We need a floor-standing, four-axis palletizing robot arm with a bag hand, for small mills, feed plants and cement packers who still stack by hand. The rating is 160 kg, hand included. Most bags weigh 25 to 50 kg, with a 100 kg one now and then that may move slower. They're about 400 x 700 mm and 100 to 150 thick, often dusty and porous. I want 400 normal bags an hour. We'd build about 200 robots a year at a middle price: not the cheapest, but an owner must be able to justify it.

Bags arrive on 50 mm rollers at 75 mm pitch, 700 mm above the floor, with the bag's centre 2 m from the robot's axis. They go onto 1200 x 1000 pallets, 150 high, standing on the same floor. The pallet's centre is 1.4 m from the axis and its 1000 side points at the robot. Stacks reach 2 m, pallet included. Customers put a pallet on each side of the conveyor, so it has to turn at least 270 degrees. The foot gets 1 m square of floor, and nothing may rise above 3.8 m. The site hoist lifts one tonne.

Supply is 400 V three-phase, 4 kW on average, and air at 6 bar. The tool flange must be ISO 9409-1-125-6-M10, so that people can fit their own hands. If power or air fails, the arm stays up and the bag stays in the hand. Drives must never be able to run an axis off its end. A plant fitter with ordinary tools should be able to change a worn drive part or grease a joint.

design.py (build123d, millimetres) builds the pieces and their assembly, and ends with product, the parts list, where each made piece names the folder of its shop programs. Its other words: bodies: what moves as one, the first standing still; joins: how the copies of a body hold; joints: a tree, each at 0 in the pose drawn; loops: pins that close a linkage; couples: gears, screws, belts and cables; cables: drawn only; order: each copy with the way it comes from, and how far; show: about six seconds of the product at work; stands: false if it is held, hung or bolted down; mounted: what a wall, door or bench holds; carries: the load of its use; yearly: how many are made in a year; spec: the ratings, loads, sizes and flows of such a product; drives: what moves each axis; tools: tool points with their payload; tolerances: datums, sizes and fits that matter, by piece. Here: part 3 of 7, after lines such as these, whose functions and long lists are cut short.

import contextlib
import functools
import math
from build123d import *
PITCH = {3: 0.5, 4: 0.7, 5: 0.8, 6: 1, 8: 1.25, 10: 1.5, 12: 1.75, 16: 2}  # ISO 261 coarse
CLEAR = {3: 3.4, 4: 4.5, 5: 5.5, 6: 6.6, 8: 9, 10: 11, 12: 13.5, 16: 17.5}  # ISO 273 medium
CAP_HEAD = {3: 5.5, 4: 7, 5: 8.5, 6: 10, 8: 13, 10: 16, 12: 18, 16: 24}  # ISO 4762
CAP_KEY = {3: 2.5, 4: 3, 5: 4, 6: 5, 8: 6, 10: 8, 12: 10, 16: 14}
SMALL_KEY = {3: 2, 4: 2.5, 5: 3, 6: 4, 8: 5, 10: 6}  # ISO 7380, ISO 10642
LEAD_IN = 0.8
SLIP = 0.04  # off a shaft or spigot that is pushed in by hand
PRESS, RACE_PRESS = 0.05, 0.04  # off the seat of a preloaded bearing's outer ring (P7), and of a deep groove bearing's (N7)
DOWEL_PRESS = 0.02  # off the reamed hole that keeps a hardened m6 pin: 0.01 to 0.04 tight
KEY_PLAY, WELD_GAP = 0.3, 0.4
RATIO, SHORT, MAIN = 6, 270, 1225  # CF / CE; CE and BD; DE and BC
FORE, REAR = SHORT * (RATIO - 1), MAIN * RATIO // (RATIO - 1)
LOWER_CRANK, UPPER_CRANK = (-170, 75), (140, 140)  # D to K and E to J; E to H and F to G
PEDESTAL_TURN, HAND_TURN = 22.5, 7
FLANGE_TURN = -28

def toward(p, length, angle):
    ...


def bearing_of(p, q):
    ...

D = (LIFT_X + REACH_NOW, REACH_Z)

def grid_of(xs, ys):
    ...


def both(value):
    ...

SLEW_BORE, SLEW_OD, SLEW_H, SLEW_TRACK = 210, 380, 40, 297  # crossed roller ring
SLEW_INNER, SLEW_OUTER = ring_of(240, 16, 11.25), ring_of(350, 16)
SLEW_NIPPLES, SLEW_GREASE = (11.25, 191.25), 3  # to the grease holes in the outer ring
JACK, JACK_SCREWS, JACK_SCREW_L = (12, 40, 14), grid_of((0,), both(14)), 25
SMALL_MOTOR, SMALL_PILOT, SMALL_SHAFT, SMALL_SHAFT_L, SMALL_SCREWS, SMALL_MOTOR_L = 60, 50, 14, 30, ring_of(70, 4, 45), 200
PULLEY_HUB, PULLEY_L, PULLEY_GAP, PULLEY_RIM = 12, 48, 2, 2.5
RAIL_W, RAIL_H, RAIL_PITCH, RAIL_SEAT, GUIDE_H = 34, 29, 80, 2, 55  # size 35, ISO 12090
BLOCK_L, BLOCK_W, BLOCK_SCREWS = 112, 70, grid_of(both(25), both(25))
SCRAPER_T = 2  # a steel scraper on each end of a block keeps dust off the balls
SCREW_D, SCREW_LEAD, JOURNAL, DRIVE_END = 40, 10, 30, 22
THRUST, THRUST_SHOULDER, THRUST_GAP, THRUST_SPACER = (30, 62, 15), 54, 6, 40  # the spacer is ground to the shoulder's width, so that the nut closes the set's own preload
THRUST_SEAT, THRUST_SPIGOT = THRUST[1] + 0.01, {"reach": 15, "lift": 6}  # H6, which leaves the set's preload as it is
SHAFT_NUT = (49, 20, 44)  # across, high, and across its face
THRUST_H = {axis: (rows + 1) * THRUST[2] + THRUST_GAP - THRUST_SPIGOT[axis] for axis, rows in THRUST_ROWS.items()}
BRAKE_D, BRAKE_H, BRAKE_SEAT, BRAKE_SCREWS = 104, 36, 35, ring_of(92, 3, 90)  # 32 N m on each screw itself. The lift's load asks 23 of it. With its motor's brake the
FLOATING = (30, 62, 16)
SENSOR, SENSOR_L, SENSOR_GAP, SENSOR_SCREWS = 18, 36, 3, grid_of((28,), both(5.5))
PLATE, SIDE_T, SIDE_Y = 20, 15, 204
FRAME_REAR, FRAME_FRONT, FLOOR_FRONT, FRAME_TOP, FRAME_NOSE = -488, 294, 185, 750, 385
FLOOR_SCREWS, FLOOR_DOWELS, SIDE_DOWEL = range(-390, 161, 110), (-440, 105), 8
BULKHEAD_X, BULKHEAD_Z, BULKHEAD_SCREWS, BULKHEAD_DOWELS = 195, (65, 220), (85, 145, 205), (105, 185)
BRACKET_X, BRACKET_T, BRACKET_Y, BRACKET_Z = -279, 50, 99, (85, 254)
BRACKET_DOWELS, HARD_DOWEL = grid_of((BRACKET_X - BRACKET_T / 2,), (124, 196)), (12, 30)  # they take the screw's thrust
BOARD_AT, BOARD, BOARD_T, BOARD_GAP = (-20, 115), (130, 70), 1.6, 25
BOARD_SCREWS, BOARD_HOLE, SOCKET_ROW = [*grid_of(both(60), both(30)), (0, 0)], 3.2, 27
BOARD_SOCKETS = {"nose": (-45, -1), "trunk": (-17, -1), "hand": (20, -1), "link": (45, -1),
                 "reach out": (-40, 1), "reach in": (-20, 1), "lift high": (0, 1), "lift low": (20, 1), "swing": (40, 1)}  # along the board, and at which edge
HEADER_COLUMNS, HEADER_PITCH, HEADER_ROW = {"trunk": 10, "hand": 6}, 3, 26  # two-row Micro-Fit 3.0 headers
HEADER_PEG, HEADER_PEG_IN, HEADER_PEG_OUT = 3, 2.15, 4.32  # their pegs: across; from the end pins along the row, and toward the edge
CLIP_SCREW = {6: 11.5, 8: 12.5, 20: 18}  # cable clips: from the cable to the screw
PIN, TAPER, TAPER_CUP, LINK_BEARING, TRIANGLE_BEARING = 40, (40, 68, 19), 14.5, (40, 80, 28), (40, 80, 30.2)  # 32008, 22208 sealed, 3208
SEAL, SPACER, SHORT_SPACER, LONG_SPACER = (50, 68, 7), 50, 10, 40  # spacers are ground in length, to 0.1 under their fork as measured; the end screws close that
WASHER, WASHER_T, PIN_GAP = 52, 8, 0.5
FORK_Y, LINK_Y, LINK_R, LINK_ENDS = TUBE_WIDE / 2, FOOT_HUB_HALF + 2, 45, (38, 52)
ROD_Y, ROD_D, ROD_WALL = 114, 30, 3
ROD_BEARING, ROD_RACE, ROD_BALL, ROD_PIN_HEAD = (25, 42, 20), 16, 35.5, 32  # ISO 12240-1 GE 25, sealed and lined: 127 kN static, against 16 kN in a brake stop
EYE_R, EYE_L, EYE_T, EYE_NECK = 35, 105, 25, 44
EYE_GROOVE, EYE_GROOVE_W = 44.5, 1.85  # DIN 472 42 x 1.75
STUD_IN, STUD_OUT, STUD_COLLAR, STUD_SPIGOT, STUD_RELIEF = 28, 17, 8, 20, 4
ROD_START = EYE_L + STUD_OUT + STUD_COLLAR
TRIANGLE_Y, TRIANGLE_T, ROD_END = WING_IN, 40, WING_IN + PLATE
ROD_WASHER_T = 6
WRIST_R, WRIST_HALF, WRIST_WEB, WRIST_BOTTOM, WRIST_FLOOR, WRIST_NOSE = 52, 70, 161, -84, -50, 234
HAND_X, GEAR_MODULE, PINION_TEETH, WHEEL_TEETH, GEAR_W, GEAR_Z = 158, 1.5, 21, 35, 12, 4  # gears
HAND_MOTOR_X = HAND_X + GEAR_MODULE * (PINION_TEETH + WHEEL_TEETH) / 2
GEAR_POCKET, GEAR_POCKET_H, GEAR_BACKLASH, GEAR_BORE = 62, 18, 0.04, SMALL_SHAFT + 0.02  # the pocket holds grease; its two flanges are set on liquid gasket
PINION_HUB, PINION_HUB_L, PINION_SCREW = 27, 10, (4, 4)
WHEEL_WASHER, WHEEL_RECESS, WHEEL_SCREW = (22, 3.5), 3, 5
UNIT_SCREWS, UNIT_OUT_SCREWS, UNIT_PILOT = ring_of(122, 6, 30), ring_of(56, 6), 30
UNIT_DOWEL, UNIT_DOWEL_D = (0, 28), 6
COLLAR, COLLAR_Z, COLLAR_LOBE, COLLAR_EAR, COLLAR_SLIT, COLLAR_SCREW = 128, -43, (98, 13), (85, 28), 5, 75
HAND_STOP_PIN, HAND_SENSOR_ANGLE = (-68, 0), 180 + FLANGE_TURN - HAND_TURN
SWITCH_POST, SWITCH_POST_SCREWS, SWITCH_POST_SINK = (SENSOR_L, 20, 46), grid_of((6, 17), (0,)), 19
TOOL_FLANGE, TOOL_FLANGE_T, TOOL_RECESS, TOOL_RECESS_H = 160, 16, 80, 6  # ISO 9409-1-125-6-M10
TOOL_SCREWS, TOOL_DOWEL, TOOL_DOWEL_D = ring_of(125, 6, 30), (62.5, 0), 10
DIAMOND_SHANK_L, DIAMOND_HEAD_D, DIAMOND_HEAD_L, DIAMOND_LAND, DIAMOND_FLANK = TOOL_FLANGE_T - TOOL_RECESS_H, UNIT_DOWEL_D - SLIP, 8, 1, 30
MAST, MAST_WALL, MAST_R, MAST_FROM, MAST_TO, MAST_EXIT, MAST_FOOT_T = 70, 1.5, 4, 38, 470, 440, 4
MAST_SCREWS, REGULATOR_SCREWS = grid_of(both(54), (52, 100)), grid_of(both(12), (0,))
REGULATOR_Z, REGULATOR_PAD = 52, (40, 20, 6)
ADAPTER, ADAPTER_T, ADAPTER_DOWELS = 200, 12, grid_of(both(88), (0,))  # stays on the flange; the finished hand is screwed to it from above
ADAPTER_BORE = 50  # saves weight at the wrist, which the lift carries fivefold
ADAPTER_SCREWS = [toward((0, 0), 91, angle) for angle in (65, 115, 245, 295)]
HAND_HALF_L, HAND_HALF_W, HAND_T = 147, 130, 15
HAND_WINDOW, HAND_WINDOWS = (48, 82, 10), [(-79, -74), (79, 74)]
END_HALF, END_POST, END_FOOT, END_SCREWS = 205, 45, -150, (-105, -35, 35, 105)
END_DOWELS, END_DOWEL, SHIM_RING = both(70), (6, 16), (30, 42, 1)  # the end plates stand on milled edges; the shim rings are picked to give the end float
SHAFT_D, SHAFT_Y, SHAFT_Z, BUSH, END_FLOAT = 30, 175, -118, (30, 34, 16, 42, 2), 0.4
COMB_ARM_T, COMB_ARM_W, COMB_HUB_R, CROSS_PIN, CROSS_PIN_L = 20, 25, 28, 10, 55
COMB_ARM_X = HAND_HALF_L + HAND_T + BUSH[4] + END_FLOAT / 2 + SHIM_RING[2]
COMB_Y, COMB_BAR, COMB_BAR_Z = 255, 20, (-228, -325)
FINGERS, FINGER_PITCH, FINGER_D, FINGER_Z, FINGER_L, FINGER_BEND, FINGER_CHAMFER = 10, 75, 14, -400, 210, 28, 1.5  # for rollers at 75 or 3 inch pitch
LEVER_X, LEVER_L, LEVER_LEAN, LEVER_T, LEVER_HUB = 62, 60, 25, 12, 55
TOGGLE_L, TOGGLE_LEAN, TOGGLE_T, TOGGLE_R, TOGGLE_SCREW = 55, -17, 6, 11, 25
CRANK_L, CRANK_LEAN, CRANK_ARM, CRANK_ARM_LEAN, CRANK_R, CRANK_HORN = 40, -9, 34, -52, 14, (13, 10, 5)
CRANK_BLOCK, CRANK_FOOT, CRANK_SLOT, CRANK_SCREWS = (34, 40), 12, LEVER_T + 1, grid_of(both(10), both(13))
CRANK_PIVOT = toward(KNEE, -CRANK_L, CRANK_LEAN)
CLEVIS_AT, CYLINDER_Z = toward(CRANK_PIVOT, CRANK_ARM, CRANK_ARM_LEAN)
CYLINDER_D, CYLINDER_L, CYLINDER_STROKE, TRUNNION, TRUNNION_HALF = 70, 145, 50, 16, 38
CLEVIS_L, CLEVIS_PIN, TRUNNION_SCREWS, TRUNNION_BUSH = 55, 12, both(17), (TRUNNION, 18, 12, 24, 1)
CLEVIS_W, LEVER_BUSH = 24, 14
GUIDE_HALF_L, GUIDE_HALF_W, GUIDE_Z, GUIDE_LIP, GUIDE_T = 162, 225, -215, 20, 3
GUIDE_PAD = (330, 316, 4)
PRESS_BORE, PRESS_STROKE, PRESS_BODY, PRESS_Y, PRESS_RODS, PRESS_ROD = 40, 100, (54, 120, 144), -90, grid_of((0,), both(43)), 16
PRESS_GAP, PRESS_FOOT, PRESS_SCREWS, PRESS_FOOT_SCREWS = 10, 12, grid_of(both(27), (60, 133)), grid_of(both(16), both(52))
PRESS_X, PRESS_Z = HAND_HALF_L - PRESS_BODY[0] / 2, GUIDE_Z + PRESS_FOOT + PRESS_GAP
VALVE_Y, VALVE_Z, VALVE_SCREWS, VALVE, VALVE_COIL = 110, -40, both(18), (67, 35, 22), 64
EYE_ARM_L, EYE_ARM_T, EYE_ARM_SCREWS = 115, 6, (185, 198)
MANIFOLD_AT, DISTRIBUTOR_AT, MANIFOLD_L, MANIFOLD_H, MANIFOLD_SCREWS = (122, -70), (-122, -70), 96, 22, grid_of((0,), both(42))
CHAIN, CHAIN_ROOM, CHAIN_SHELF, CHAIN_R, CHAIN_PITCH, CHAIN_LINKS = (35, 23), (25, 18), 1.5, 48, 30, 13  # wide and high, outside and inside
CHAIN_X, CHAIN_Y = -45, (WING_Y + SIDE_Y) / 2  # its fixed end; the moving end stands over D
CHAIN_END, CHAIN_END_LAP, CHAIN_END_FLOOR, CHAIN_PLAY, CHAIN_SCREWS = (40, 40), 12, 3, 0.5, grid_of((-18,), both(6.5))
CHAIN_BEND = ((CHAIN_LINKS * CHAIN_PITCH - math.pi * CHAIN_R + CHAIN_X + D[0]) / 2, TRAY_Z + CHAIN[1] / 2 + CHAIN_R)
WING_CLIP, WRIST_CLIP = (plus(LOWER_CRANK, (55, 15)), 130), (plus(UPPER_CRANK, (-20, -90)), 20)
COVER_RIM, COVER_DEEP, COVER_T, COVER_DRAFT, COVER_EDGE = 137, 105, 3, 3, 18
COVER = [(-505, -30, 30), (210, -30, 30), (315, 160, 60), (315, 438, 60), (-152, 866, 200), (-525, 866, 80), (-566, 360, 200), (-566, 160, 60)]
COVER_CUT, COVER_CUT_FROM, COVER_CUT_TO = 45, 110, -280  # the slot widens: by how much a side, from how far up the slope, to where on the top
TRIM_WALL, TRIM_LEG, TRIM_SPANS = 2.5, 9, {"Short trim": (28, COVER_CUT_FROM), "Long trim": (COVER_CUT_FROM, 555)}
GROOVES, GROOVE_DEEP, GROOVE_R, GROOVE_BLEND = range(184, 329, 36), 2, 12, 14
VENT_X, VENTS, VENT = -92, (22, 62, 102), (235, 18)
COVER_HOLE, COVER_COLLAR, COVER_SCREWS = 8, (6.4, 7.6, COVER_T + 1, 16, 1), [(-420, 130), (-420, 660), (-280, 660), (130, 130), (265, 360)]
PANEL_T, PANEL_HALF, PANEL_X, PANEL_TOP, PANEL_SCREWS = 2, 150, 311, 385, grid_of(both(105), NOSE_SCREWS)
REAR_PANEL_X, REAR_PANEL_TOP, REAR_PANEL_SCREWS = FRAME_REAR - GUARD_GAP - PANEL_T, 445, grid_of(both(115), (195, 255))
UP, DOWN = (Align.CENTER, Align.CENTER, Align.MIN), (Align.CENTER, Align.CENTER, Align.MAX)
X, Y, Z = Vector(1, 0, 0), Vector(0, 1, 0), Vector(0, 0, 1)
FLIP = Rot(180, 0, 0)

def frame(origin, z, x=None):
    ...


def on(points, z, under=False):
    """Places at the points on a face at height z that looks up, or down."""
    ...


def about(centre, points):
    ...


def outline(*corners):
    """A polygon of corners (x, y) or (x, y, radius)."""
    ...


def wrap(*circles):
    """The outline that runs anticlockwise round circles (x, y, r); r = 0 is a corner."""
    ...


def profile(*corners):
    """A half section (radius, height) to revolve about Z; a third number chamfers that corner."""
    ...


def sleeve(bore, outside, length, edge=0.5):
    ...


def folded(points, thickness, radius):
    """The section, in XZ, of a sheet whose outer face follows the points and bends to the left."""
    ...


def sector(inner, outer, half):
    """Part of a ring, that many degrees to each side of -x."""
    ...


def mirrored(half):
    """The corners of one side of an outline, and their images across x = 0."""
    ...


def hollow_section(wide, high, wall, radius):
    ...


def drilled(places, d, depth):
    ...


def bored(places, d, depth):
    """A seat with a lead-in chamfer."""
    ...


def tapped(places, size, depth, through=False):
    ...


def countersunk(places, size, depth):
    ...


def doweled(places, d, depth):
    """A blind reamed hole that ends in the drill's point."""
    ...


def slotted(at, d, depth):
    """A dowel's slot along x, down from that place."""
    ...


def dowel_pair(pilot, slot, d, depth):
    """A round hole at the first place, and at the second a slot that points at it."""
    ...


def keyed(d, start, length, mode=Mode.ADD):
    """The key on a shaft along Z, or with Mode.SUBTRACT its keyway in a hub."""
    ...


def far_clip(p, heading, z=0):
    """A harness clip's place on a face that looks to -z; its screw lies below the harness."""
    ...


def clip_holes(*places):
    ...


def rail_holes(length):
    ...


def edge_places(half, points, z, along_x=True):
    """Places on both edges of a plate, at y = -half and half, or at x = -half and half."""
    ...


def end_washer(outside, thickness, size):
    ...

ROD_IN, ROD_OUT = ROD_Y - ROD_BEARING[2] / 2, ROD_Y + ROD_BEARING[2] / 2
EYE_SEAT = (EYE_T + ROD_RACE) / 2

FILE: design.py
def make_rod_eye():
    with BuildPart() as eye:
        extrude(wrap((0, 0, EYE_R), (EYE_L, -EYE_NECK / 2, 0), (EYE_L, EYE_NECK / 2, 0)), amount=EYE_T)
        bored([Pos(0, 0, EYE_T)], ROD_BEARING[1] - RACE_PRESS, EYE_SEAT)
        drilled([Pos(0, 0, EYE_T)], ROD_BEARING[1] - 4, EYE_T)
        drilled([Pos(0, 0, EYE_SEAT + EYE_GROOVE_W)], EYE_GROOVE, EYE_GROOVE_W)
        tapped([frame((EYE_L, 0, EYE_T / 2), X)], 16, STUD_IN + 8)
    return eye.part


def make_rod_stud():
    thread, spigot = STUD_IN + STUD_OUT, ROD_D / 2 - ROD_WALL - 0.1
    with BuildPart() as stud:
        revolve(profile((0, -STUD_COLLAR - STUD_SPIGOT), (spigot, -STUD_COLLAR - STUD_SPIGOT, 1), (spigot, -STUD_COLLAR), (ROD_D / 2, -STUD_COLLAR, 1), (ROD_D / 2, 0, 1),
                        (6.5, 0), (6.5, STUD_RELIEF), (8, STUD_RELIEF), (8, thread, 1.5), (0, thread)))
    return stud.part


def rod_tube(centres):
    with BuildPart() as tube:
        with BuildSketch():
            Circle(ROD_D / 2)
            Circle(ROD_D / 2 - ROD_WALL, mode=Mode.SUBTRACT)
        extrude(amount=centres - 2 * ROD_START)
    return tube.part


def make_lower_rod():
    return rod_tube(MAIN)


def make_upper_rod():
    return rod_tube(FORE)


def rod_pin(grip):
    r, length = (ROD_BEARING[0] - SLIP) / 2, grip - PIN_GAP
    with BuildPart() as pin:
        revolve(profile((0, -4), (ROD_PIN_HEAD / 2, -4, 0.5), (ROD_PIN_HEAD / 2, 0), (r, 0), (r, length, 1), (0, length)))
        tapped([Pos(0, 0, length)], 8, 22)
    return pin.part


def make_rod_pin():
    return rod_pin(ROD_END - ROD_IN)


def make_wrist_rod_pin():
    return rod_pin(ROD_OUT + WRIST_HALF)


def make_rod_spacer():
    with BuildPart() as spacer:
        revolve(sleeve(ROD_BEARING[0] + 0.1, ROD_PIN_HEAD, TRIANGLE_Y - ROD_OUT))
    return spacer.part


def make_wrist_rod_spacer():
    with BuildPart() as spacer:
        revolve(sleeve(ROD_BEARING[0] + 0.1, ROD_PIN_HEAD, ROD_IN - WRIST_HALF))
    return spacer.part


def make_rod_washer():
    return end_washer(ROD_PIN_HEAD, ROD_WASHER_T, 8)


# ================================================================ wrist
WRIST_UNDER = frame((HAND_X, WRIST_BOTTOM, 0), -Y, X)
WRIST_CORE_HALF, WRIST_BOSS, WRIST_STOCK = FORK_Y + 3, 66, 2


def wrist_blank(stock):
    """The wrist's outer body as cast, drafted both ways from its middle."""
    side = WRIST_STOCK + 2
    bottom, nose, floor, web = WRIST_BOTTOM - side, WRIST_NOSE + 2, WRIST_FLOOR + side, WRIST_WEB + side
    shape = wrap((0, 0, WRIST_R + 1), (80, bottom + 30, 30), (nose - 8, bottom + 8, 8), (nose - 8, floor - 8, 8), (web + 9, floor + 9, -9), (web - 30, UPPER_CRANK[1] + 4, 30))
    with BuildPart() as blank:
        extrude(shape, amount=WRIST_HALF + stock, taper=1.2)
        mirror(about=Plane.XY)
    return blank.part


def wrist_room(stock):
    """The room between the cheeks, which a sand core forms."""
    shape = outline((-90, -120, 8), (62, -120, 8), (62, WRIST_FLOOR, 6), (WRIST_WEB - 22, WRIST_FLOOR, 8), (WRIST_WEB - 22, 108, 8), (112, 120, 10), (112, 210, 8), (-90, 210, 8))
    with BuildPart() as room:
        extrude(shape, amount=WRIST_CORE_HALF, both=True)
        fillet(room.edges().filter_by(Plane.XY), 4)
        with Locations(Pos(0, 0, WRIST_CORE_HALF) * FLIP, Pos(0, 0, -WRIST_CORE_HALF)):
            Cone(WRIST_BOSS / 2 + 3, WRIST_BOSS / 2 - stock, WRIST_CORE_HALF - FORK_Y + stock, align=UP, mode=Mode.SUBTRACT)
    return room.part


def wrist_front():
    """What is milled away for the motor's and the mast's seats."""
    return outline((WRIST_WEB, WRIST_FLOOR, 9), (WRIST_NOSE + 20, WRIST_FLOOR), (WRIST_NOSE + 20, 200), (WRIST_WEB, 200))


def make_wrist_bracket():
    motor = (HAND_MOTOR_X - HAND_X, 0)
    with BuildPart() as wrist:
        add(wrist_blank(0))
        add(wrist_room(0), mode=Mode.SUBTRACT)
        extrude(wrist_front(), amount=WRIST_HALF + 1, both=True, mode=Mode.SUBTRACT)
        with Locations(WRIST_UNDER):
            Box(400, 400, 10, align=UP, mode=Mode.SUBTRACT)
        for way in both(1):
            mouth = frame((0, 0, way * WRIST_HALF), way * Z)
            drilled([mouth], WASHER + 1, WASHER_T)
            bored([mouth * Pos(0, 0, -WASHER_T)], PIN, PLATE - WASHER_T)
        drilled(on([UPPER_CRANK], WRIST_HALF), ROD_BEARING[0], 2 * WRIST_HALF)
        bored([WRIST_UNDER], GEAR_POCKET, GEAR_POCKET_H)
        drilled([WRIST_UNDER * Pos(*motor)], SMALL_PILOT, WRIST_FLOOR - WRIST_BOTTOM)
        tapped([frame((HAND_MOTOR_X + x, WRIST_FLOOR, y), Y) for x, y in SMALL_SCREWS], 5, 10)
        tapped([WRIST_UNDER * at for at in on(UNIT_SCREWS, 0)], 8, 19)
        tapped([frame((WRIST_WEB, z, y), X) for y, z in MAST_SCREWS], 6, 14)
        clip_holes(far_clip(*WRIST_CLIP, -WRIST_HALF))
    return wrist.part


def pinion_seat():
    Cylinder(PINION_HUB / 2, PINION_HUB_L, align=DOWN)
    bored(on([(0, 0)], -PINION_HUB_L, under=True), GEAR_BORE, PINION_HUB_L + GEAR_W)


def wheel_seat():
    bored([FLIP], GEAR_BORE, GEAR_W)
    drilled([Pos(0, 0, GEAR_W)], WHEEL_WASHER[0] + 1, WHEEL_RECESS)


def gear_blank(teeth, seat):
    with BuildPart() as blank:
        Cylinder(GEAR_MODULE * (teeth + 2) / 2, GEAR_W, align=UP)
        seat()
    return blank.part


def spur_gear(teeth, seat):
    pitch = GEAR_MODULE * teeth / 2
    base, tip, root = pitch * math.cos(math.radians(20)), pitch + GEAR_MODULE, pitch - 1.25 * GEAR_MODULE
    roll = lambda r: math.degrees(math.sqrt(r * r - base * base) / base - math.acos(base / r))
    half = lambda r: math.degrees((math.pi * GEAR_MODULE / 2 - GEAR_BACKLASH) / (2 * pitch)) + roll(pitch) - roll(max(r, base))
    radii = [root] + [max(base, root + 0.3) + (tip - max(base, root + 0.3)) * k / 4 for k in range(5)]
    with BuildPart() as gear:
        with BuildSketch():
            with BuildLine():
                for k in range(teeth):
                    rising, falling = ([toward((0, 0), r, 360 * k / teeth + way * half(r)) for r in radii] for way in both(1))
                    for flank in (rising, falling):
                        Line(*flank[:2])
                        Spline(*flank[1:])
                    RadiusArc(rising[-1], falling[-1], -tip)
                    RadiusArc(falling[0], toward((0, 0), root, 360 * (k + 1) / teeth - half(root)), -root)
            make_face()
        extrude(amount=GEAR_W)
        seat()
        keyed(SMALL_SHAFT, -PINION_HUB_L, PINION_HUB_L + GEAR_W, Mode.SUBTRACT)
    return gear.part


def make_pinion():
    with BuildPart() as pinion:
        add(spur_gear(PINION_TEETH, pinion_seat))
        tapped([frame((PINION_HUB / 2, 0, -PINION_HUB_L / 2), X)], PINION_SCREW[0], (PINION_HUB - SMALL_SHAFT) / 2, through=True)
    return pinion.part


def make_gear_wheel():
    return spur_gear(WHEEL_TEETH, wheel_seat)


def make_tool_flange():
    pilot = (UNIT_PILOT - SLIP) / 2
    with BuildPart() as flange:
        revolve(profile((10, TOOL_RECESS_H), (TOOL_RECESS / 2, TOOL_RECESS_H), (TOOL_RECESS / 2, 0, LEAD_IN), (TOOL_FLANGE / 2, 0, 1), (TOOL_FLANGE / 2, TOOL_FLANGE_T, 1),
                        (pilot, TOOL_FLANGE_T), (pilot, TOOL_FLANGE_T + 3, LEAD_IN), (10, TOOL_FLANGE_T + 3)))
        countersunk(on(UNIT_OUT_SCREWS, TOOL_RECESS_H, under=True), 8, TOOL_FLANGE_T)
        bored(on([UNIT_DOWEL], TOOL_FLANGE_T), UNIT_DOWEL_D - DOWEL_PRESS, TOOL_FLANGE_T)
        tapped(on(TOOL_SCREWS, TOOL_FLANGE_T), 10, TOOL_FLANGE_T, through=True)
        drilled(on([TOOL_DOWEL], TOOL_FLANGE_T), TOOL_DOWEL_D, TOOL_FLANGE_T)
        drilled(on([HAND_STOP_PIN], TOOL_FLANGE_T), HARD_DOWEL[0] - DOWEL_PRESS, TOOL_FLANGE_T)
    return flange.part


COLLAR_SEATS = [frame((COLLAR_SCREW, way * COLLAR_EAR[1] / 2, PLATE / 2), way * Y, X) for way in both(1)]


def closed_collar():
    """The hand's stop before it is slit."""
    with BuildPart() as collar:
        with BuildSketch():
            Circle(COLLAR / 2)
            add(sector(UNIT_BODY / 2, *COLLAR_LOBE))
            RectangleRounded(*COLLAR_EAR, 2, align=(Align.MIN, Align.CENTER))
        extrude(amount=PLATE)
        drilled([Pos(0, 0, PLATE)], UNIT_BODY, PLATE)
        drilled(on([HAND_STOP_PIN], PLATE), HARD_DOWEL[0] - DOWEL_PRESS, PLATE)
        drilled(COLLAR_SEATS[:1], CLEAR[8], COLLAR_EAR[1])
    return collar.part


def make_hand_stop():
    with BuildPart() as stop:
        add(closed_collar())
        Box(COLLAR, COLLAR_SLIT, PLATE, align=(Align.MIN, Align.CENTER, Align.MIN), mode=Mode.SUBTRACT)
    return stop.part


def make_switch_post():
    high = SWITCH_POST[2]
    with BuildPart() as post:
        Box(*SWITCH_POST, align=(Align.MIN, Align.CENTER, Align.MIN))
        drilled(on(SWITCH_POST_SCREWS, high), CLEAR[4], high)
        drilled(on(SWITCH_POST_SCREWS, high), CAP_HEAD[4] + 1, SWITCH_POST_SINK)
        tapped(on(SENSOR_SCREWS, high), 3, 9)
    return post.part


ADAPTER_TURN = Rot(0, 0, FLANGE_TURN - HAND_TURN)


def make_hand_adapter():
    spigot, top = (TOOL_RECESS - SLIP) / 2, ADAPTER_T + TOOL_RECESS_H - 1
    with BuildPart() as adapter:
        revolve(profile((ADAPTER_BORE / 2, 0), (ADAPTER / 2, 0, 0.5), (ADAPTER / 2, ADAPTER_T, 0.5), (spigot, ADAPTER_T), (spigot, top, LEAD_IN), (ADAPTER_BORE / 2, top)))
        countersunk([ADAPTER_TURN * at for at in on(TOOL_SCREWS, 0, under=True)], 10, ADAPTER_T)
        slotted(ADAPTER_TURN * Pos(*TOOL_DOWEL, ADAPTER_T), TOOL_DOWEL_D + SLIP, ADAPTER_T)
        dowel_pair(*on(ADAPTER_DOWELS, ADAPTER_T), TOOL_DOWEL_D, ADAPTER_T)
        drilled(on(ADAPTER_SCREWS, ADAPTER_T), CLEAR[10], ADAPTER_T)
    return adapter.part


def make_mast():
    with BuildPart() as mast:
        extrude(hollow_section(MAST, MAST, MAST_WALL, MAST_R), amount=MAST_TO - MAST_FROM)
        drilled(on([(MAST_EXIT - MAST_FROM, 0)], MAST / 2), 24, MAST_WALL)
    return mast.part


def make_regulator_pad():
    with BuildPart() as pad:
        Box(*REGULATOR_PAD, align=UP)
        tapped(on(REGULATOR_SCREWS, REGULATOR_PAD[2]), 4, REGULATOR_PAD[2], through=True)
    return pad.part


def make_mast_foot():
    with BuildPart() as foot:
        extrude(outline((-66, MAST_FROM, 6), (66, MAST_FROM, 6), (66, 114, 6), (42, 150, 6), (-42, 150, 6), (-66, 114, 6)), amount=MAST_FOOT_T)
        drilled(on(MAST_SCREWS, MAST_FOOT_T), CLEAR[6], MAST_FOOT_T)
    return foot.part


# ================================================================ hand
TRUNNION_X = [LEVER_X + way * (TRUNNION_HALF + HAND_T / 2) for way in both(1)]
TRUNNION_HOLES = [(way * x, y) for way in both(1) for x in TRUNNION_X for y in TRUNNION_SCREWS]
CRANK_HOLES = [(way * (LEVER_X + x), -way * (CRANK_PIVOT[0] + y)) for way in both(1) for y, x in CRANK_SCREWS]
CRANK_DROP = -CRANK_PIVOT[1] - HAND_T
TRUNNION_DROP, TRUNNION_FOOT = -CYLINDER_Z - HAND_T, 15
SHAFT_HALF, SHAFT_CHAMFER = COMB_ARM_X + COMB_ARM_T, 0.5
COMB_ARM_MID = COMB_ARM_X + COMB_ARM_T / 2
FINGER_X = [(k - (FINGERS - 1) / 2) * FINGER_PITCH for k in range(FINGERS)]
COMB_HALF = FINGER_X[-1] + 12
FINGER_H = COMB_BAR_Z[0] + COMB_BAR / 2 - FINGER_Z
GUIDE_SECTION = [(-GUIDE_HALF_W, GUIDE_LIP), (-GUIDE_HALF_W, 0), (GUIDE_HALF_W, 0), (GUIDE_HALF_W, GUIDE_LIP)]
GUIDE_HOLES = [(way * (PRESS_Y + y), -way * (PRESS_X + x)) for way in both(1) for x, y in PRESS_FOOT_SCREWS]
END_PILOT, END_SLOT = grid_of(END_DOWELS, (-HAND_T / 2,))
SWITCH_POST_SEAT = Rot(0, 0, HAND_SENSOR_ANGLE) * Pos(COLLAR_LOBE[0] + SENSOR_GAP, 0, 0)


def make_hand_plate():
    with BuildPart() as plate:
        Box(2 * HAND_HALF_L, 2 * HAND_HALF_W, HAND_T, align=UP)
        with BuildSketch():
            with Locations(*HAND_WINDOWS):
                RectangleRounded(*HAND_WINDOW)
        extrude(amount=HAND_T, mode=Mode.SUBTRACT)
        tapped(on(ADAPTER_SCREWS, HAND_T), 10, HAND_T, through=True)
        drilled(on(ADAPTER_DOWELS, HAND_T), TOOL_DOWEL_D - DOWEL_PRESS, HAND_T)
        drilled(on(CRANK_HOLES, HAND_T), CLEAR[8], HAND_T)
        tapped(on(TRUNNION_HOLES, HAND_T), 6, HAND_T, through=True)
        tapped(on(about(MANIFOLD_AT, MANIFOLD_SCREWS) + about(DISTRIBUTOR_AT, MANIFOLD_SCREWS), HAND_T), 4, HAND_T, through=True)
        tapped(edge_places(HAND_HALF_L, END_SCREWS, HAND_T / 2, along_x=False), 8, 18)
        doweled(edge_places(HAND_HALF_L, END_DOWELS, HAND_T / 2, along_x=False), END_DOWEL[0] - DOWEL_PRESS, END_DOWEL[1] / 2 + 2)
        tapped([SWITCH_POST_SEAT * at for at in on(SWITCH_POST_SCREWS, HAND_T)], 4, HAND_T, through=True)
    return plate.part


def make_end_plate():
    half = [(END_HALF, END_FOOT, 25), (END_HALF, END_POST), (END_HALF - 28, END_POST), (END_HALF - 50, 0, 10)]
    with BuildPart() as plate:
        extrude(outline(*mirrored(half)), amount=HAND_T)
        extrude(outline((-135, -115, 18), (135, -115, 18), (135, -70, 18), (-135, -70, 18)), amount=HAND_T, mode=Mode.SUBTRACT)
        bored(on(grid_of(both(SHAFT_Y), (SHAFT_Z,)), HAND_T), BUSH[1], HAND_T)
        drilled(on(grid_of(END_SCREWS, (-HAND_T / 2,)), HAND_T), CLEAR[8], HAND_T)
        drilled(on([END_PILOT], HAND_T), END_DOWEL[0], HAND_T)
        slotted(Pos(*END_SLOT, HAND_T), END_DOWEL[0] + SLIP, HAND_T)
        tapped(on([(way * VALVE_Y + y, VALVE_Z) for way in both(1) for y in VALVE_SCREWS], HAND_T), 4, HAND_T, through=True)
        tapped(on(about((PRESS_Y, PRESS_Z), PRESS_SCREWS), HAND_T), 6, HAND_T, through=True)
        tapped([frame((-y, END_POST, HAND_T / 2), Y) for y in EYE_ARM_SCREWS], 5, 12)
    return plate.part


def make_comb_shaft():
    r = (SHAFT_D - SLIP) / 2
    with BuildPart() as shaft:
        revolve(profile((0, -SHAFT_HALF), (r, -SHAFT_HALF, SHAFT_CHAMFER), (r, SHAFT_HALF, SHAFT_CHAMFER), (0, SHAFT_HALF)))
        drilled([frame((SHAFT_D / 2, 0, z), X) for z in both(COMB_ARM_MID)], CROSS_PIN, SHAFT_D)
        drilled([frame((SHAFT_D / 2, 0, LEVER_X + 16), X)], CROSS_PIN, SHAFT_D)
    return shaft.part


def make_comb_arm():
    """About its shaft, x outward and y up."""
    inner, foot = COMB_Y + COMB_BAR / 2 - SHAFT_Y, COMB_BAR_Z[1] - COMB_BAR / 2 - SHAFT_Z - 2
    knee = COMB_BAR_Z[0] - SHAFT_Z + 20
    with BuildPart() as arm:
        extrude(wrap((0, 0, COMB_HUB_R), (inner - 30, knee, -30), (inner, foot, 0), (inner + COMB_ARM_W, foot, 0), (inner + COMB_ARM_W - 45, knee + 5, 45)), amount=COMB_ARM_T)
        bored([Pos(0, 0, COMB_ARM_T)], SHAFT_D, COMB_ARM_T)
        drilled([frame((0, COMB_HUB_R, COMB_ARM_T / 2), Y)], CROSS_PIN, 2 * COMB_HUB_R + 8)
        drilled([frame((inner + COMB_ARM_W, z - SHAFT_Z, COMB_ARM_T / 2), X) for z in COMB_BAR_Z], CLEAR[8], COMB_ARM_W)
    return arm.part


def make_comb_bar():
    with BuildPart() as bar:
        Box(2 * COMB_HALF, COMB_BAR, COMB_BAR)
        drilled(on(grid_of(FINGER_X, (0,)), COMB_BAR / 2), FINGER_D, COMB_BAR)  # the fingers are bright bar, h9
        tapped([frame((x, -COMB_BAR / 2, 0), -Y) for x in both(COMB_ARM_MID)], 8, COMB_BAR, through=True)
    return bar.part


def make_finger():
    with BuildPart() as finger:
        with BuildLine(Plane.YZ):
            FilletPolyline((0, 0), (0, -FINGER_H), (FINGER_L, -FINGER_H), radius=FINGER_BEND)
        with BuildSketch():
            Circle(FINGER_D / 2)
        sweep()
        chamfer([finger.edges().sort_by(Axis.Y)[-1], finger.edges().sort_by(Axis.Z)[-1]], FINGER_CHAMFER)
    return finger.part


def make_lever_hub():
    with BuildPart() as hub:
        revolve(Pos(0, 0, -LEVER_HUB / 2) * sleeve(SHAFT_D, LEVER_HUB, LEVER_HUB, LEAD_IN))
        drilled([frame((LEVER_HUB / 2, 0, 16), X)], CROSS_PIN, LEVER_HUB)
    return hub.part


def make_lever():
    with BuildPart() as lever:
        extrude(wrap((0, 0, LEVER_HUB / 2 + 9), (LEVER_L, 0, 15)), amount=LEVER_T)
        drilled([Pos(0, 0, LEVER_T)], LEVER_HUB + WELD_GAP, LEVER_T)
        drilled(on([(LEVER_L, 0)], LEVER_T), LEVER_BUSH, LEVER_T)
    return lever.part


CRANK_PINS = [(0, 0), toward((0, 0), CRANK_ARM, CRANK_ARM_LEAN), toward((0, 0), CRANK_L, CRANK_LEAN)]  # pivot, clevis, knee


def make_crank():
    """About its pivot, x outward and y up."""
    with BuildPart() as crank:
        extrude(wrap(*[(*p, CRANK_R) for p in CRANK_PINS], CRANK_HORN), amount=LEVER_T)
        drilled(on(CRANK_PINS, LEVER_T), LEVER_BUSH, LEVER_T)
    return crank.part


def make_crank_block():
    with BuildPart() as block:
        with Locations((0, -CRANK_FOOT, 0)):
            Box(CRANK_BLOCK[0], CRANK_FOOT + CRANK_DROP, CRANK_BLOCK[1], align=(Align.CENTER, Align.MIN, Align.CENTER))
            Box(CRANK_BLOCK[0], CRANK_FOOT + CRANK_HORN[1] + CRANK_HORN[2], CRANK_SLOT, align=(Align.CENTER, Align.MIN, Align.CENTER), mode=Mode.SUBTRACT)
        drilled([Pos(0, 0, CRANK_BLOCK[1] / 2)], CLEVIS_PIN, CRANK_BLOCK[1])
        tapped([frame((x, CRANK_DROP, z), Y) for x, z in CRANK_SCREWS], 8, 12)
    return block.part


def make_toggle_link():
    with BuildPart() as link:
        extrude(wrap((0, 0, TOGGLE_R), (TOGGLE_L, 0, TOGGLE_R)), amount=TOGGLE_T)
        drilled(on([(0, 0), (TOGGLE_L, 0)], TOGGLE_T), CLEVIS_PIN, TOGGLE_T)
    return link.part


def make_trunnion_block():
    with BuildPart() as block:
        extrude(outline((-25, -TRUNNION_FOOT), (25, -TRUNNION_FOOT), (25, TRUNNION_DROP), (-25, TRUNNION_DROP)), amount=HAND_T)
        bored([Pos(0, 0, HAND_T)], TRUNNION_BUSH[1], HAND_T)
        drilled([frame((y, -TRUNNION_FOOT, HAND_T / 2), -Y) for y in TRUNNION_SCREWS], CLEAR[6], TRUNNION_FOOT + TRUNNION_DROP)
    return block.part


def make_bag_guide():
    """The hold-down plate."""
    with BuildPart() as guide:
        extrude(folded(GUIDE_SECTION, GUIDE_T, GUIDE_T), amount=GUIDE_HALF_L, both=True)
        drilled(on(GUIDE_HOLES, GUIDE_T), CLEAR[6], GUIDE_T)
    return guide.part


def make_guide_pad():
    with BuildPart() as pad:
        with BuildSketch():
            RectangleRounded(*GUIDE_PAD[:2], 10)
        extrude(amount=GUIDE_PAD[2])
        drilled(on(GUIDE_HOLES, GUIDE_PAD[2]), 14, GUIDE_PAD[2])
    return pad.part


EYE_ARM_HOLES = [(0, sum(EYE_ARM_SCREWS) / 2 - y) for y in EYE_ARM_SCREWS]


def make_eye_arm():
    with BuildPart() as arm:
        extrude(wrap((-4, -11, 4), (EYE_ARM_L - 15, 0, 15), (-4, 11, 4)), amount=EYE_ARM_T)
        drilled(on(EYE_ARM_HOLES, EYE_ARM_T), CLEAR[5], EYE_ARM_T)
        drilled(on([(EYE_ARM_L - 15, 0)], EYE_ARM_T), 12.5, EYE_ARM_T)
    return arm.part


# ================================================================ covers
COVER_GROW = COVER_DEEP * math.tan(math.radians(COVER_DRAFT))
COVER_REAR, COVER_FRONT = min(c[0] for c in COVER), max(c[0] for c in COVER)
COVER_SLOPE, COVER_TOP = bearing_of(COVER[3], COVER[4]), COVER[4][1]


def on_slope(along, out):
    """A point up the cover's slope, and that far outside its outline."""
    return toward(toward(COVER[3], along, COVER_SLOPE), out, COVER_SLOPE - 90)


def groove_section(inset):
    """A round groove about its centre, with blends that run out into the surface."""
    lift, radius, blend = GROOVE_R - GROOVE_DEEP, GROOVE_R + inset, GROOVE_BLEND - inset
    slope = math.degrees(math.acos((lift + GROOVE_BLEND - 0.05) / (GROOVE_R + GROOVE_BLEND)))
    turn = toward((0, 0), radius, slope - 90)
    crest = toward(toward((0, 0), radius + blend, slope - 90), blend, 90)
    with BuildSketch() as section:
        with BuildLine():
            RadiusArc((-turn[0], turn[1]), turn, -radius)
            RadiusArc(turn, crest, blend)
            RadiusArc((-crest[0], crest[1]), (-turn[0], turn[1]), blend)
            Polyline(crest, (crest[0], 0), (-crest[0], 0), (-crest[0], crest[1]))
        make_face()
    return section.face()

@functools.cache
def cover_body(inset, below=0):
    """The cover's outer body, or its room at an inset of one wall; the rim is at z = 0."""
    slope = math.tan(math.radians(COVER_DRAFT))
    lift = GROOVE_R - GROOVE_DEEP
    with BuildPart() as body:
        with BuildSketch(Plane.XY.offset(-below)):
            add(outline(*COVER))
            offset(amount=COVER_GROW + below * slope - inset)
        extrude(amount=COVER_DEEP + below - inset, taper=COVER_DRAFT)
        fillet(body.edges().group_by(Axis.Z)[-1], COVER_EDGE - inset)
        for z in GROOVES:
            start, top = -below - 5, COVER_DEEP + lift
            with BuildLine(Plane.XZ.offset(-z)) as path:
                FilletPolyline((COVER_REAR - lift - (COVER_DEEP - start) * slope, start), (COVER_REAR - lift + lift * slope, top), (COVER_FRONT + lift - lift * slope, top),
                               (COVER_FRONT + lift + (COVER_DEEP - start) * slope, start), radius=COVER_EDGE + lift)
            with BuildSketch(Plane(path.line @ 0, x_dir=Y, z_dir=path.line % 0)):
                add(groove_section(inset))
            sweep(path=path.line, mode=Mode.SUBTRACT)
    return body.part


@functools.cache
def make_near_cover():
    with BuildPart() as cover:
        add(cover_body(0))
        add(cover_body(COVER_T, 2), mode=Mode.SUBTRACT)
        with BuildSketch(Plane.XY.offset(COVER_DEEP)):
            with Locations(*grid_of((VENT_X,), VENTS)):
                SlotOverall(*VENT)
        extrude(amount=-COVER_T, mode=Mode.SUBTRACT)
        extrude(outline(on_slope(COVER_CUT_FROM, -60), on_slope(COVER_CUT_FROM, 20), (COVER[4][0], COVER_TOP + 40), *grid_of((COVER_CUT_TO,), (COVER_TOP + 40, COVER_TOP - 40))), amount=COVER_CUT, mode=Mode.SUBTRACT)
        drilled(on(COVER_SCREWS, COVER_DEEP), COVER_HOLE, COVER_T)
    return cover.part


def make_far_cover():
    with BuildPart() as cover:
        add(mirror(make_near_cover(), Plane.XY, mode=Mode.PRIVATE))
    return cover.part


FRONT_SECTION = [(0, 0), (PANEL_TOP - 160, 0), (PANEL_TOP + 22, 102)]
REAR_SECTION = [(0, 0), (REAR_PANEL_TOP - 165, 0), (REAR_PANEL_TOP + 15, 55)]


def panel(section, top, screws):
    with BuildPart() as sheet:
        extrude(folded(section, PANEL_T, PANEL_T), amount=PANEL_HALF, both=True)
        drilled(on([(top - z, y) for y, z in screws], PANEL_T), CLEAR[6], PANEL_T)
    return sheet.part


def make_front_panel():
    return panel(FRONT_SECTION, PANEL_TOP, PANEL_SCREWS)


def make_rear_panel():
    return panel(REAR_SECTION, REAR_PANEL_TOP, REAR_PANEL_SCREWS)


def make_trim(start, end):
    """About the middle of the edge that it grips."""
    inner, outer = COVER_T / 2, COVER_T / 2 + TRIM_WALL
    with BuildPart() as trim:
        extrude(Plane.YZ * outline(*mirrored([(outer, -TRIM_WALL, 2), (outer, TRIM_LEG, 1), (inner, TRIM_LEG), (inner, 0)])), amount=(end - start) / 2, both=True)
    return trim.part


def make_junction_board():
    with BuildPart() as board:
        Box(*BOARD, BOARD_T, align=UP)
        drilled(on(BOARD_SCREWS, BOARD_T), BOARD_HOLE, BOARD_T)
        for name, columns in HEADER_COLUMNS.items():
            x, edge = BOARD_SOCKETS[name]
            pegs = grid_of(both(HEADER_PITCH * (columns - 1) / 2 - HEADER_PEG_IN), (edge * (HEADER_ROW + HEADER_PEG_OUT),))
            drilled(on(about((x, 0), pegs), BOARD_T), HEADER_PEG, BOARD_T)
    return board.part


# ================================================================ bought: fasteners
def socket(size, top, depth):
    with BuildSketch(Plane.XY.offset(top), mode=Mode.PRIVATE) as hexagon:
        RegularPolygon(size / 2, 6, major_radius=False)
    return extrude(hexagon.sketch, amount=-depth, mode=Mode.PRIVATE)


def make_cap_screw(d, length):
    with BuildPart() as screw:
        revolve(profile((0, -length), (d / 2, -length, PITCH[d] / 3), (d / 2, 0), (CAP_HEAD[d] / 2, 0), (CAP_HEAD[d] / 2, d, d / 10), (0, d)))
        add(socket(CAP_KEY[d], d, 0.55 * d), mode=Mode.SUBTRACT)
    return screw.part


def make_countersunk_screw(d, length):
    with BuildPart() as screw:
        revolve(profile((0, -length), (d / 2, -length, PITCH[d] / 3), (d / 2, -0.62 * d), (1.12 * d, 0), (0, 0)))
        add(socket(SMALL_KEY[d], 0, 0.44 * d), mode=Mode.SUBTRACT)
    return screw.part


def make_button_screw(d, length):
    r, high = {3: 5.7, 4: 7.6, 6: 10.5}[d] / 2, 0.55 * d
    with BuildPart() as screw:
        with BuildSketch(Plane.XZ):
            with BuildLine():
                Polyline((0.42 * r, high), (0, high), (0, -length), (d / 2, -length), (d / 2, 0), (r, 0), (r, 0.15 * high))
                RadiusArc((r, 0.15 * high), (0.42 * r, high), -r)
            make_face()
        revolve()
        add(socket(SMALL_KEY[d], high, 0.6 * high), mode=Mode.SUBTRACT)
    return screw.part


def make_set_screw(d, length):
    with BuildPart() as screw:
        revolve(profile((0, -length), (d / 2, -length, d / 10), (d / 2, 0), (0, 0)))
        add(socket(d / 2, 0, d / 2), mode=Mode.SUBTRACT)
    return screw.part


def make_wheel_washer():
    outside, thickness = WHEEL_WASHER
    with BuildPart() as washer:
        revolve(profile((0, 0), (outside / 2, 0), (outside / 2, thickness, 0.5), (0, thickness)))
        countersunk([Pos(0, 0, thickness)], WHEEL_SCREW, thickness)
    return washer.part


def make_washer():
    with BuildPart() as washer:
        revolve(profile((4.2, 0), (8, 0), (8, 1.6), (4.2, 1.6)))
    return washer.part


def make_nut(d, flats, high):
    with BuildPart() as nut:
        add(socket(flats, high, high))
        drilled([Pos(0, 0, high)], d, high)
    return nut.part


def make_stop_nut(d, flats, hexagon, high):
    with BuildPart() as nut:
        add(socket(flats, hexagon, hexagon))
        revolve(profile((0, hexagon), (0.47 * flats, hexagon), (0.47 * flats, high, 0.07 * flats), (0, high)))
        drilled([Pos(0, 0, high)], d, high)
    return nut.part


def make_jack_screw():
    with BuildPart() as screw:
        revolve(profile((0, -JACK_SCREW_L), (3, -JACK_SCREW_L, 0.6), (3, 0), (0, 0)))
        add(socket(10, 4, 4))
    return screw.part


SHOULDER_THREAD = 16


def make_shoulder_screw(length):
    r = (CLEVIS_PIN - SLIP) / 2
    with BuildPart() as screw:
        revolve(profile((0, -length - SHOULDER_THREAD), (5, -length - SHOULDER_THREAD, 0.5), (5, -length), (r, -length), (r, 0), (9, 0), (9, 9, 1), (0, 9)))
        add(socket(6, 9, 5), mode=Mode.SUBTRACT)
    return screw.part


def make_grease_nipple():
    with BuildPart() as nipple:
        revolve(profile((0, -5.5), (3, -5.5, 0.5), (3, 3), (2.4, 3), (2.4, 6), (3.25, 7.5), (3.25, 8.5), (2, 10.5), (0, 10.5)))
        add(socket(7, 3, 3))
    return nipple.part


def make_dowel(d, length):
    with BuildPart() as pin:
        revolve(profile((0, 0), (d / 2, 0, d / 10), (d / 2, length, d / 10), (0, length)))
    return pin.part


def make_pull_dowel():
    with BuildPart() as pin:
        add(make_dowel(SIDE_DOWEL, 30))
        drilled([Pos(0, 0, 30)], 5 - PITCH[5], 12)
    return pin.part


def make_diamond_pin():
    """Its head stands on z = 0, with the lands on x."""
    shank, head = UNIT_DOWEL_D / 2, DIAMOND_HEAD_D / 2
    slope = math.tan(math.radians(DIAMOND_FLANK))
    waist = DIAMOND_LAND / 2 + slope * math.sqrt(head**2 - (DIAMOND_LAND / 2)**2)
    with BuildPart() as pin:
        revolve(profile((0, -DIAMOND_SHANK_L), (shank, -DIAMOND_SHANK_L, UNIT_DOWEL_D / 10), (shank, 0), (head, 0), (head, DIAMOND_HEAD_L, LEAD_IN), (0, DIAMOND_HEAD_L)))
        with BuildSketch():
            Circle(UNIT_DOWEL_D)
            add(outline((waist / slope, 0), (0, waist), (-waist / slope, 0), (0, -waist)), mode=Mode.SUBTRACT)
        extrude(amount=DIAMOND_HEAD_L, mode=Mode.SUBTRACT)
    return pin.part


def make_shim_ring():
    with BuildPart() as ring:
        Cylinder(SHIM_RING[1] / 2, SHIM_RING[2], align=UP)
        drilled(on([(0, 0)], SHIM_RING[2]), SHIM_RING[0], SHIM_RING[2])
    return ring.part


EYE_BOLT_SHANK = 20.5


def make_eye_bolt():
    """DIN 580 M12."""
    shank, collar, collar_h, outer, inner, high = EYE_BOLT_SHANK, 30, 10, 54, 30, 53
    with BuildPart() as bolt:
        revolve(profile((0, -shank), (6, -shank, 1), (6, 0), (collar / 2, 0), (collar / 2, 0.45 * collar_h), (3.4, collar_h), (0, collar_h)))
        with Locations(Pos(0, 0, high - outer / 2) * Rot(90, 0, 0)):
            Torus((outer + inner) / 4, (outer - inner) / 4)
    return bolt.part


def make_spring_pin():
    with BuildPart() as pin:
        revolve(Pos(0, 0, -CROSS_PIN_L / 2) * sleeve(CROSS_PIN - 4, CROSS_PIN, CROSS_PIN_L))
        Box(CROSS_PIN, 0.8, CROSS_PIN_L, align=(Align.MIN, Align.CENTER, Align.CENTER), mode=Mode.SUBTRACT)
    return pin.part


STANDOFFS = {3: (5.5, 6, 6), 6: (10, 10, 12), 12: (19, 18, 24)}  # across flats, stud, tapped depth


def make_standoff(d, length):
    flats, stud, deep = STANDOFFS[d]
    with BuildPart() as standoff:
        add(socket(flats, length, length))
        Cylinder(d / 2, stud, align=DOWN)
        drilled([Pos(0, 0, length)], d, deep)
    return standoff.part


def make_shaft_nut():
    wide, high, face = SHAFT_NUT
    with BuildPart() as nut:
        revolve(profile((JOURNAL / 2, 0, 0.5), (face / 2, 0), (face / 2, 3), (wide / 2, 3, 0.5), (wide / 2, high, 0.5), (JOURNAL / 2, high, 0.5)))
        with PolarLocations(wide / 2, 4):
            Box(4, 5, high, align=UP, mode=Mode.SUBTRACT)
    return nut.part


def make_circlip():
    with BuildPart() as clip:
        with BuildSketch():
            with Locations((-0.7, 0)):
                Circle(17.1)
            with Locations(*grid_of((16.5,), both(4))):
                Circle(2.8)
                Circle(1, mode=Mode.SUBTRACT)
            Circle(14.3, mode=Mode.SUBTRACT)
            Rectangle(20, 2, align=(Align.MIN, Align.CENTER), mode=Mode.SUBTRACT)
        extrude(amount=1.5)
    return clip.part


def make_bore_circlip():
    r = EYE_GROOVE / 2
    with BuildPart() as clip:
        with BuildSketch():
            Circle(r)
            with Locations((0.9, 0)):
                Circle(r - 3.8, mode=Mode.SUBTRACT)
            with Locations(*grid_of((r - 4.5,), both(6.3))):
                Circle(2.4)
                Circle(1.25, mode=Mode.SUBTRACT)
            Rectangle(r + 1, 7.6, align=(Align.MIN, Align.CENTER), mode=Mode.SUBTRACT)
        extrude(amount=1.75)
    return clip.part


def make_clevis_pin():
    """Its leaf runs along the clevis and snaps round the shank, so that it neither turns nor walks out."""
    r, half, leaf, barb = (CLEVIS_PIN - SLIP) / 2, CLEVIS_W / 2, 0.8, 0.5
    side = [(half + leaf, leaf), (half + leaf, -CLEVIS_W - 2), (half + 0.2, -CLEVIS_W - 2), (half - barb, -CLEVIS_W - 0.5), (half, -CLEVIS_W), (half, 0)]
    with BuildPart() as pin:
        revolve(profile((0, 2.5), (r - 1, 2.5, 0.5), (r - 1, 0), (r, 0), (r, -CLEVIS_W - 2, 0.8), (0, -CLEVIS_W - 2)))
        extrude(wrap((0, 0, 8), (42, -6, 0), (42, 6, 0)), amount=leaf)
        extrude(Plane.YZ.offset(34) * outline(*mirrored(side)), amount=8)
    return pin.part


CLIP_WALL, CLIP_LEGS, LUG_PALM, LUG_END = 2.3, 1.8, 2, (20.5, 0, 3.4)


def make_cable_clip(d):
    """Band and liner as one."""
    with BuildPart() as clip:
        with BuildSketch():
            RectangleRounded(CLIP_SCREW[d] + 6, 12, 1, align=(Align.MIN, Align.CENTER))
            with Locations((CLIP_SCREW[d], 0)):
                Circle(2.65, mode=Mode.SUBTRACT)
        extrude(amount=CLIP_LEGS)
        with BuildSketch(Plane.XZ):
            with Locations((0, d / 2 + CLIP_WALL + 0.1)):
                Circle(d / 2 + CLIP_WALL)
                Circle(d / 2, mode=Mode.SUBTRACT)
        extrude(amount=7.2, both=True)
    return clip.part


def make_energy_chain():
    """About the middle of its bend. A shelf parts the thick leads from the thin ones."""
    with BuildPart() as chain:
        with BuildLine() as path:
            Line((CHAIN_X - CHAIN_BEND[0], -CHAIN_R), (0, -CHAIN_R))
            CenterArc((0, 0), CHAIN_R, -90, 180)
            Line((0, CHAIN_R), (D[0] - CHAIN_BEND[0], CHAIN_R))
        with BuildSketch(Plane(path.line @ 0, x_dir=Z, z_dir=X)):
            Rectangle(*CHAIN)
            Rectangle(*CHAIN_ROOM, mode=Mode.SUBTRACT)
            Rectangle(CHAIN_ROOM[0], CHAIN_SHELF, align=(Align.CENTER, Align.MIN))
        sweep(path=path.line)
        with Locations(*[frame(path.line @ (k / CHAIN_LINKS), Z, path.line % (k / CHAIN_LINKS)) for k in range(1, CHAIN_LINKS)]):
            Box(CHAIN_PITCH / 2, 2 * CHAIN[1], CHAIN_ROOM[0], mode=Mode.SUBTRACT)
    return chain.part


def make_chain_end():
    """About the end of the last link, which its cheeks hold."""
    with BuildPart() as bracket:
        with BuildSketch(Plane.YZ.offset(CHAIN_END_LAP)):
            Rectangle(CHAIN_END[1], CHAIN_END_FLOOR + CHAIN[1], align=(Align.CENTER, Align.MIN))
            with Locations((0, CHAIN_END_FLOOR)):
                Rectangle(CHAIN[0] + CHAIN_PLAY, CHAIN[1], align=(Align.CENTER, Align.MIN), mode=Mode.SUBTRACT)
        extrude(amount=-CHAIN_END[0])
        countersunk(on(CHAIN_SCREWS, CHAIN_END_FLOOR), 4, CHAIN_END_FLOOR)
    return bracket.part


def make_earth_lug():
    (end, _, r), palm, barrel = LUG_END, 11, 9
    with BuildPart() as lug:
        with BuildSketch():
            Circle(palm / 2)
            with Locations((palm / 4, 0)):
                Rectangle(palm / 2 + 0.2, palm)
            Circle(3.2, mode=Mode.SUBTRACT)
        extrude(amount=LUG_PALM)
        with BuildSketch(Plane.YZ.offset(palm / 2)):
            with Locations((0, LUG_PALM / 2)):
                RectangleRounded(palm, LUG_PALM, 0.4)
        with BuildSketch(Plane.YZ.offset(end - barrel)):
            with Locations((0, r)):
                RectangleRounded(2 * r, 2 * r, r - 0.02)
        loft()
        with BuildSketch(Plane.YZ.offset(end - barrel)):
            with Locations((0, r)):
                Circle(r)
        extrude(amount=barrel)
        drilled([frame(LUG_END, X)], 4.8, barrel)
        drilled([Pos(end - barrel + 1.3, 0, 3 * r)], 1.6, 2 * r)
    return lug.part


# ================================================================ bought: bearings and guides
RACE_LANDS = {LINK_BEARING: 60, TRIANGLE_BEARING: 60, THRUST: 46, FLOATING: 46}


def ball_track(size, gap=0):
    """Where the two rings meet, from the lower face to the upper."""
    land, middle = RACE_LANDS[size] / 2 + gap, size[2] / 2
    crown = [(land, middle - 4), (land + 3.5, middle - 1.5), (land + 3.5, middle + 1.5), (land, middle + 4)]
    return [(land, 0), *crown, (land, size[2])]


def make_inner_ring(size):
    with BuildPart() as ring:
        revolve(profile((size[0] / 2, 0, 0.3), *ball_track(size), (size[0] / 2, size[2], 0.3)))
    return ring.part


def make_outer_ring(size):
    with BuildPart() as ring:
        revolve(profile((size[1] / 2, 0, 0.3), (size[1] / 2, size[2], 0.3), *ball_track(size, 0.05)[::-1]))
    return ring.part


def make_rod_ball():
    with BuildPart() as ring:
        Sphere(ROD_BALL / 2)
        Cylinder(ROD_BALL, ROD_BEARING[2], mode=Mode.INTERSECT)
        Cylinder(ROD_BEARING[0] / 2, ROD_BALL, mode=Mode.SUBTRACT)
    return ring.part


def make_rod_race():
    with BuildPart() as ring:
        Cylinder(ROD_BEARING[1] / 2, ROD_RACE)
        chamfer(ring.edges().filter_by(GeomType.CIRCLE), 0.5)
        Sphere(ROD_BALL / 2 + 0.02, mode=Mode.SUBTRACT)
    return ring.part


def make_taper_cup():
    with BuildPart() as cup:
        revolve(profile((28.25, 0), (TAPER[1] / 2, 0, 1), (TAPER[1] / 2, TAPER_CUP), (31.85, TAPER_CUP)))
    return cup.part


def make_taper_cone():
    with BuildPart() as cone:
        revolve(profile((PIN / 2, 0), (24, 0), (24, 2), (28.7, 2), (31.8, TAPER_CUP), (31.8, 16), (27, 16), (27, TAPER[2]), (PIN / 2, TAPER[2], 1)))
    return cone.part


def make_pivot_seal():
    lip, rim, high = SEAL[0] / 2, SEAL[1] / 2, SEAL[2]
    with BuildPart() as seal:
        revolve(profile((lip, 2), (lip + 1.5, 0.5), (lip + 3, 0.5), (lip + 3, high - 2), (rim - 2, high - 2), (rim - 2, 0), (rim, 0, 0.5), (rim, high, 0.3), (lip + 1, high), (lip + 1, 3.5)))
    return seal.part


def make_flanged_bush(bore, outside, length, flange, flange_t):
    with BuildPart() as bush:
        revolve(profile((bore / 2, flange_t - length), (outside / 2, flange_t - length, 0.3), (outside / 2, 0), (flange / 2, 0), (flange / 2, flange_t), (bore / 2, flange_t, 0.3)))
    return bush.part


def make_lever_bush():
    with BuildPart() as bush:
        revolve(sleeve(CLEVIS_PIN, LEVER_BUSH, LEVER_T, 0.3))
    return bush.part


def make_slewing_outer_ring():
    track = SLEW_TRACK / 2 + 0.05
    with BuildPart() as ring:
        revolve(profile((track, 0), (SLEW_OD / 2, 0, 1.5), (SLEW_OD / 2, SLEW_H, 1.5), (track, SLEW_H), (track, SLEW_H / 2 + 10), (track + 10, SLEW_H / 2), (track, SLEW_H / 2 - 10)))
        drilled(on(SLEW_OUTER, SLEW_H), 14, SLEW_H)
        drilled(on(SLEW_OUTER, SLEW_H), 20, 13)
        drilled([Rot(0, 0, angle) * frame((SLEW_OD / 2, 0, SLEW_H / 2), X) for angle in SLEW_NIPPLES], SLEW_GREASE, (SLEW_OD - SLEW_TRACK) / 2)
    return ring.part


def make_slewing_inner_ring():
    track = SLEW_TRACK / 2
    with BuildPart() as ring:
        revolve(profile((SLEW_BORE / 2, 0, 1.5), (track, 0), (track, SLEW_H / 2 - 10), (track + 10, SLEW_H / 2), (track, SLEW_H / 2 + 10), (track, SLEW_H), (SLEW_BORE / 2, SLEW_H, 1.5)))
        tapped(on(SLEW_INNER, SLEW_H), 12, SLEW_H, through=True)
    return ring.part


RAIL_BORE_DEEP = 12


def rail_section(gap=0):
    half = [(RAIL_W / 2 + gap, 0), (RAIL_W / 2 + gap, 9), (12.5 + gap, 13.5), (12.5 + gap, 18), (RAIL_W / 2 + gap, 22.5), (RAIL_W / 2 + gap, RAIL_H - 3 + gap), (RAIL_W / 2 - 3 + gap, RAIL_H + gap)]
    return Plane.YZ * outline(*half, *[(-y, z) for y, z in half[::-1]])


def make_rail(length):
    with BuildPart() as rail:
        extrude(rail_section(), amount=length / 2, both=True)
        drilled(on(grid_of(rail_holes(length), (0,)), RAIL_H), 9, RAIL_H)
        drilled(on(grid_of(rail_holes(length), (0,)), RAIL_H), 14, RAIL_BORE_DEEP)
    return rail.part


def make_guide_block():
    with BuildPart() as block:
        with Locations((0, 0, GUIDE_H)):
            Box(80, BLOCK_W, GUIDE_H - 7.5, align=DOWN)
        with Locations((0, 0, GUIDE_H - 2)):
            Box(BLOCK_L, BLOCK_W - 2, GUIDE_H - 9.5, align=DOWN)
        with Locations((0, 0, GUIDE_H - 3)):
            Box(BLOCK_L + 2 * SCRAPER_T, BLOCK_W - 4, GUIDE_H - 11.5, align=DOWN)
        extrude(rail_section(0.04), amount=BLOCK_L, both=True, mode=Mode.SUBTRACT)
        tapped(on(BLOCK_SCREWS, GUIDE_H), 8, 12, through=True)
    return block.part


# ================================================================ bought: drives
SCREW_SPAN = {"lift": FRAME_TOP - THRUST_H["lift"], "reach": BULKHEAD_X - BRACKET_X - THRUST_H["reach"]}  # between the bearings
SCREW_THREAD = {axis: span - BRAKE_H - 2 for axis, span in SCREW_SPAN.items()}
SCREW_TAIL = {axis: THRUST_H[axis] + THRUST_SPIGOT[axis] for axis in SCREW_SPAN}


def make_ball_screw(axis):
    j, span, thread, tail = JOURNAL / 2, SCREW_SPAN[axis], SCREW_THREAD[axis], SCREW_TAIL[axis] + SHAFT_NUT[1] + 2
    clip, end = span + FLOATING[2], span + PLATE + PULLEY_GAP
    with BuildPart() as screw:
        revolve(profile((0, -tail), (j, -tail, 1), (j, 0), (SCREW_D / 2, 0), (SCREW_D / 2, thread), (BRAKE_SEAT / 2, thread), (BRAKE_SEAT / 2, span, 0.5), (j, span), (j, clip),
                        (14.3, clip), (14.3, clip + 1.6), (j, clip + 1.6), (j, end, 1), (DRIVE_END / 2, end), (DRIVE_END / 2, end + PULLEY_L, 1), (0, end + PULLEY_L)))
        keyed(DRIVE_END, end + 2, PULLEY_L - 6)
        keyed(BRAKE_SEAT, span - 20, 16)
    return screw.part


BRAKE_LEAD = (BRAKE_D / 2, 0, -BRAKE_H + 8)


def brake_disc(gap=0):
    hub = BRAKE_SEAT / 2 + 7 + gap
    return profile((0, -22 - gap), (hub, -22 - gap), (hub, -12 - gap), (40 + gap, -12 - gap), (40 + gap, gap - 6), (hub, gap - 6), (hub, gap - 2), (0, gap - 2))
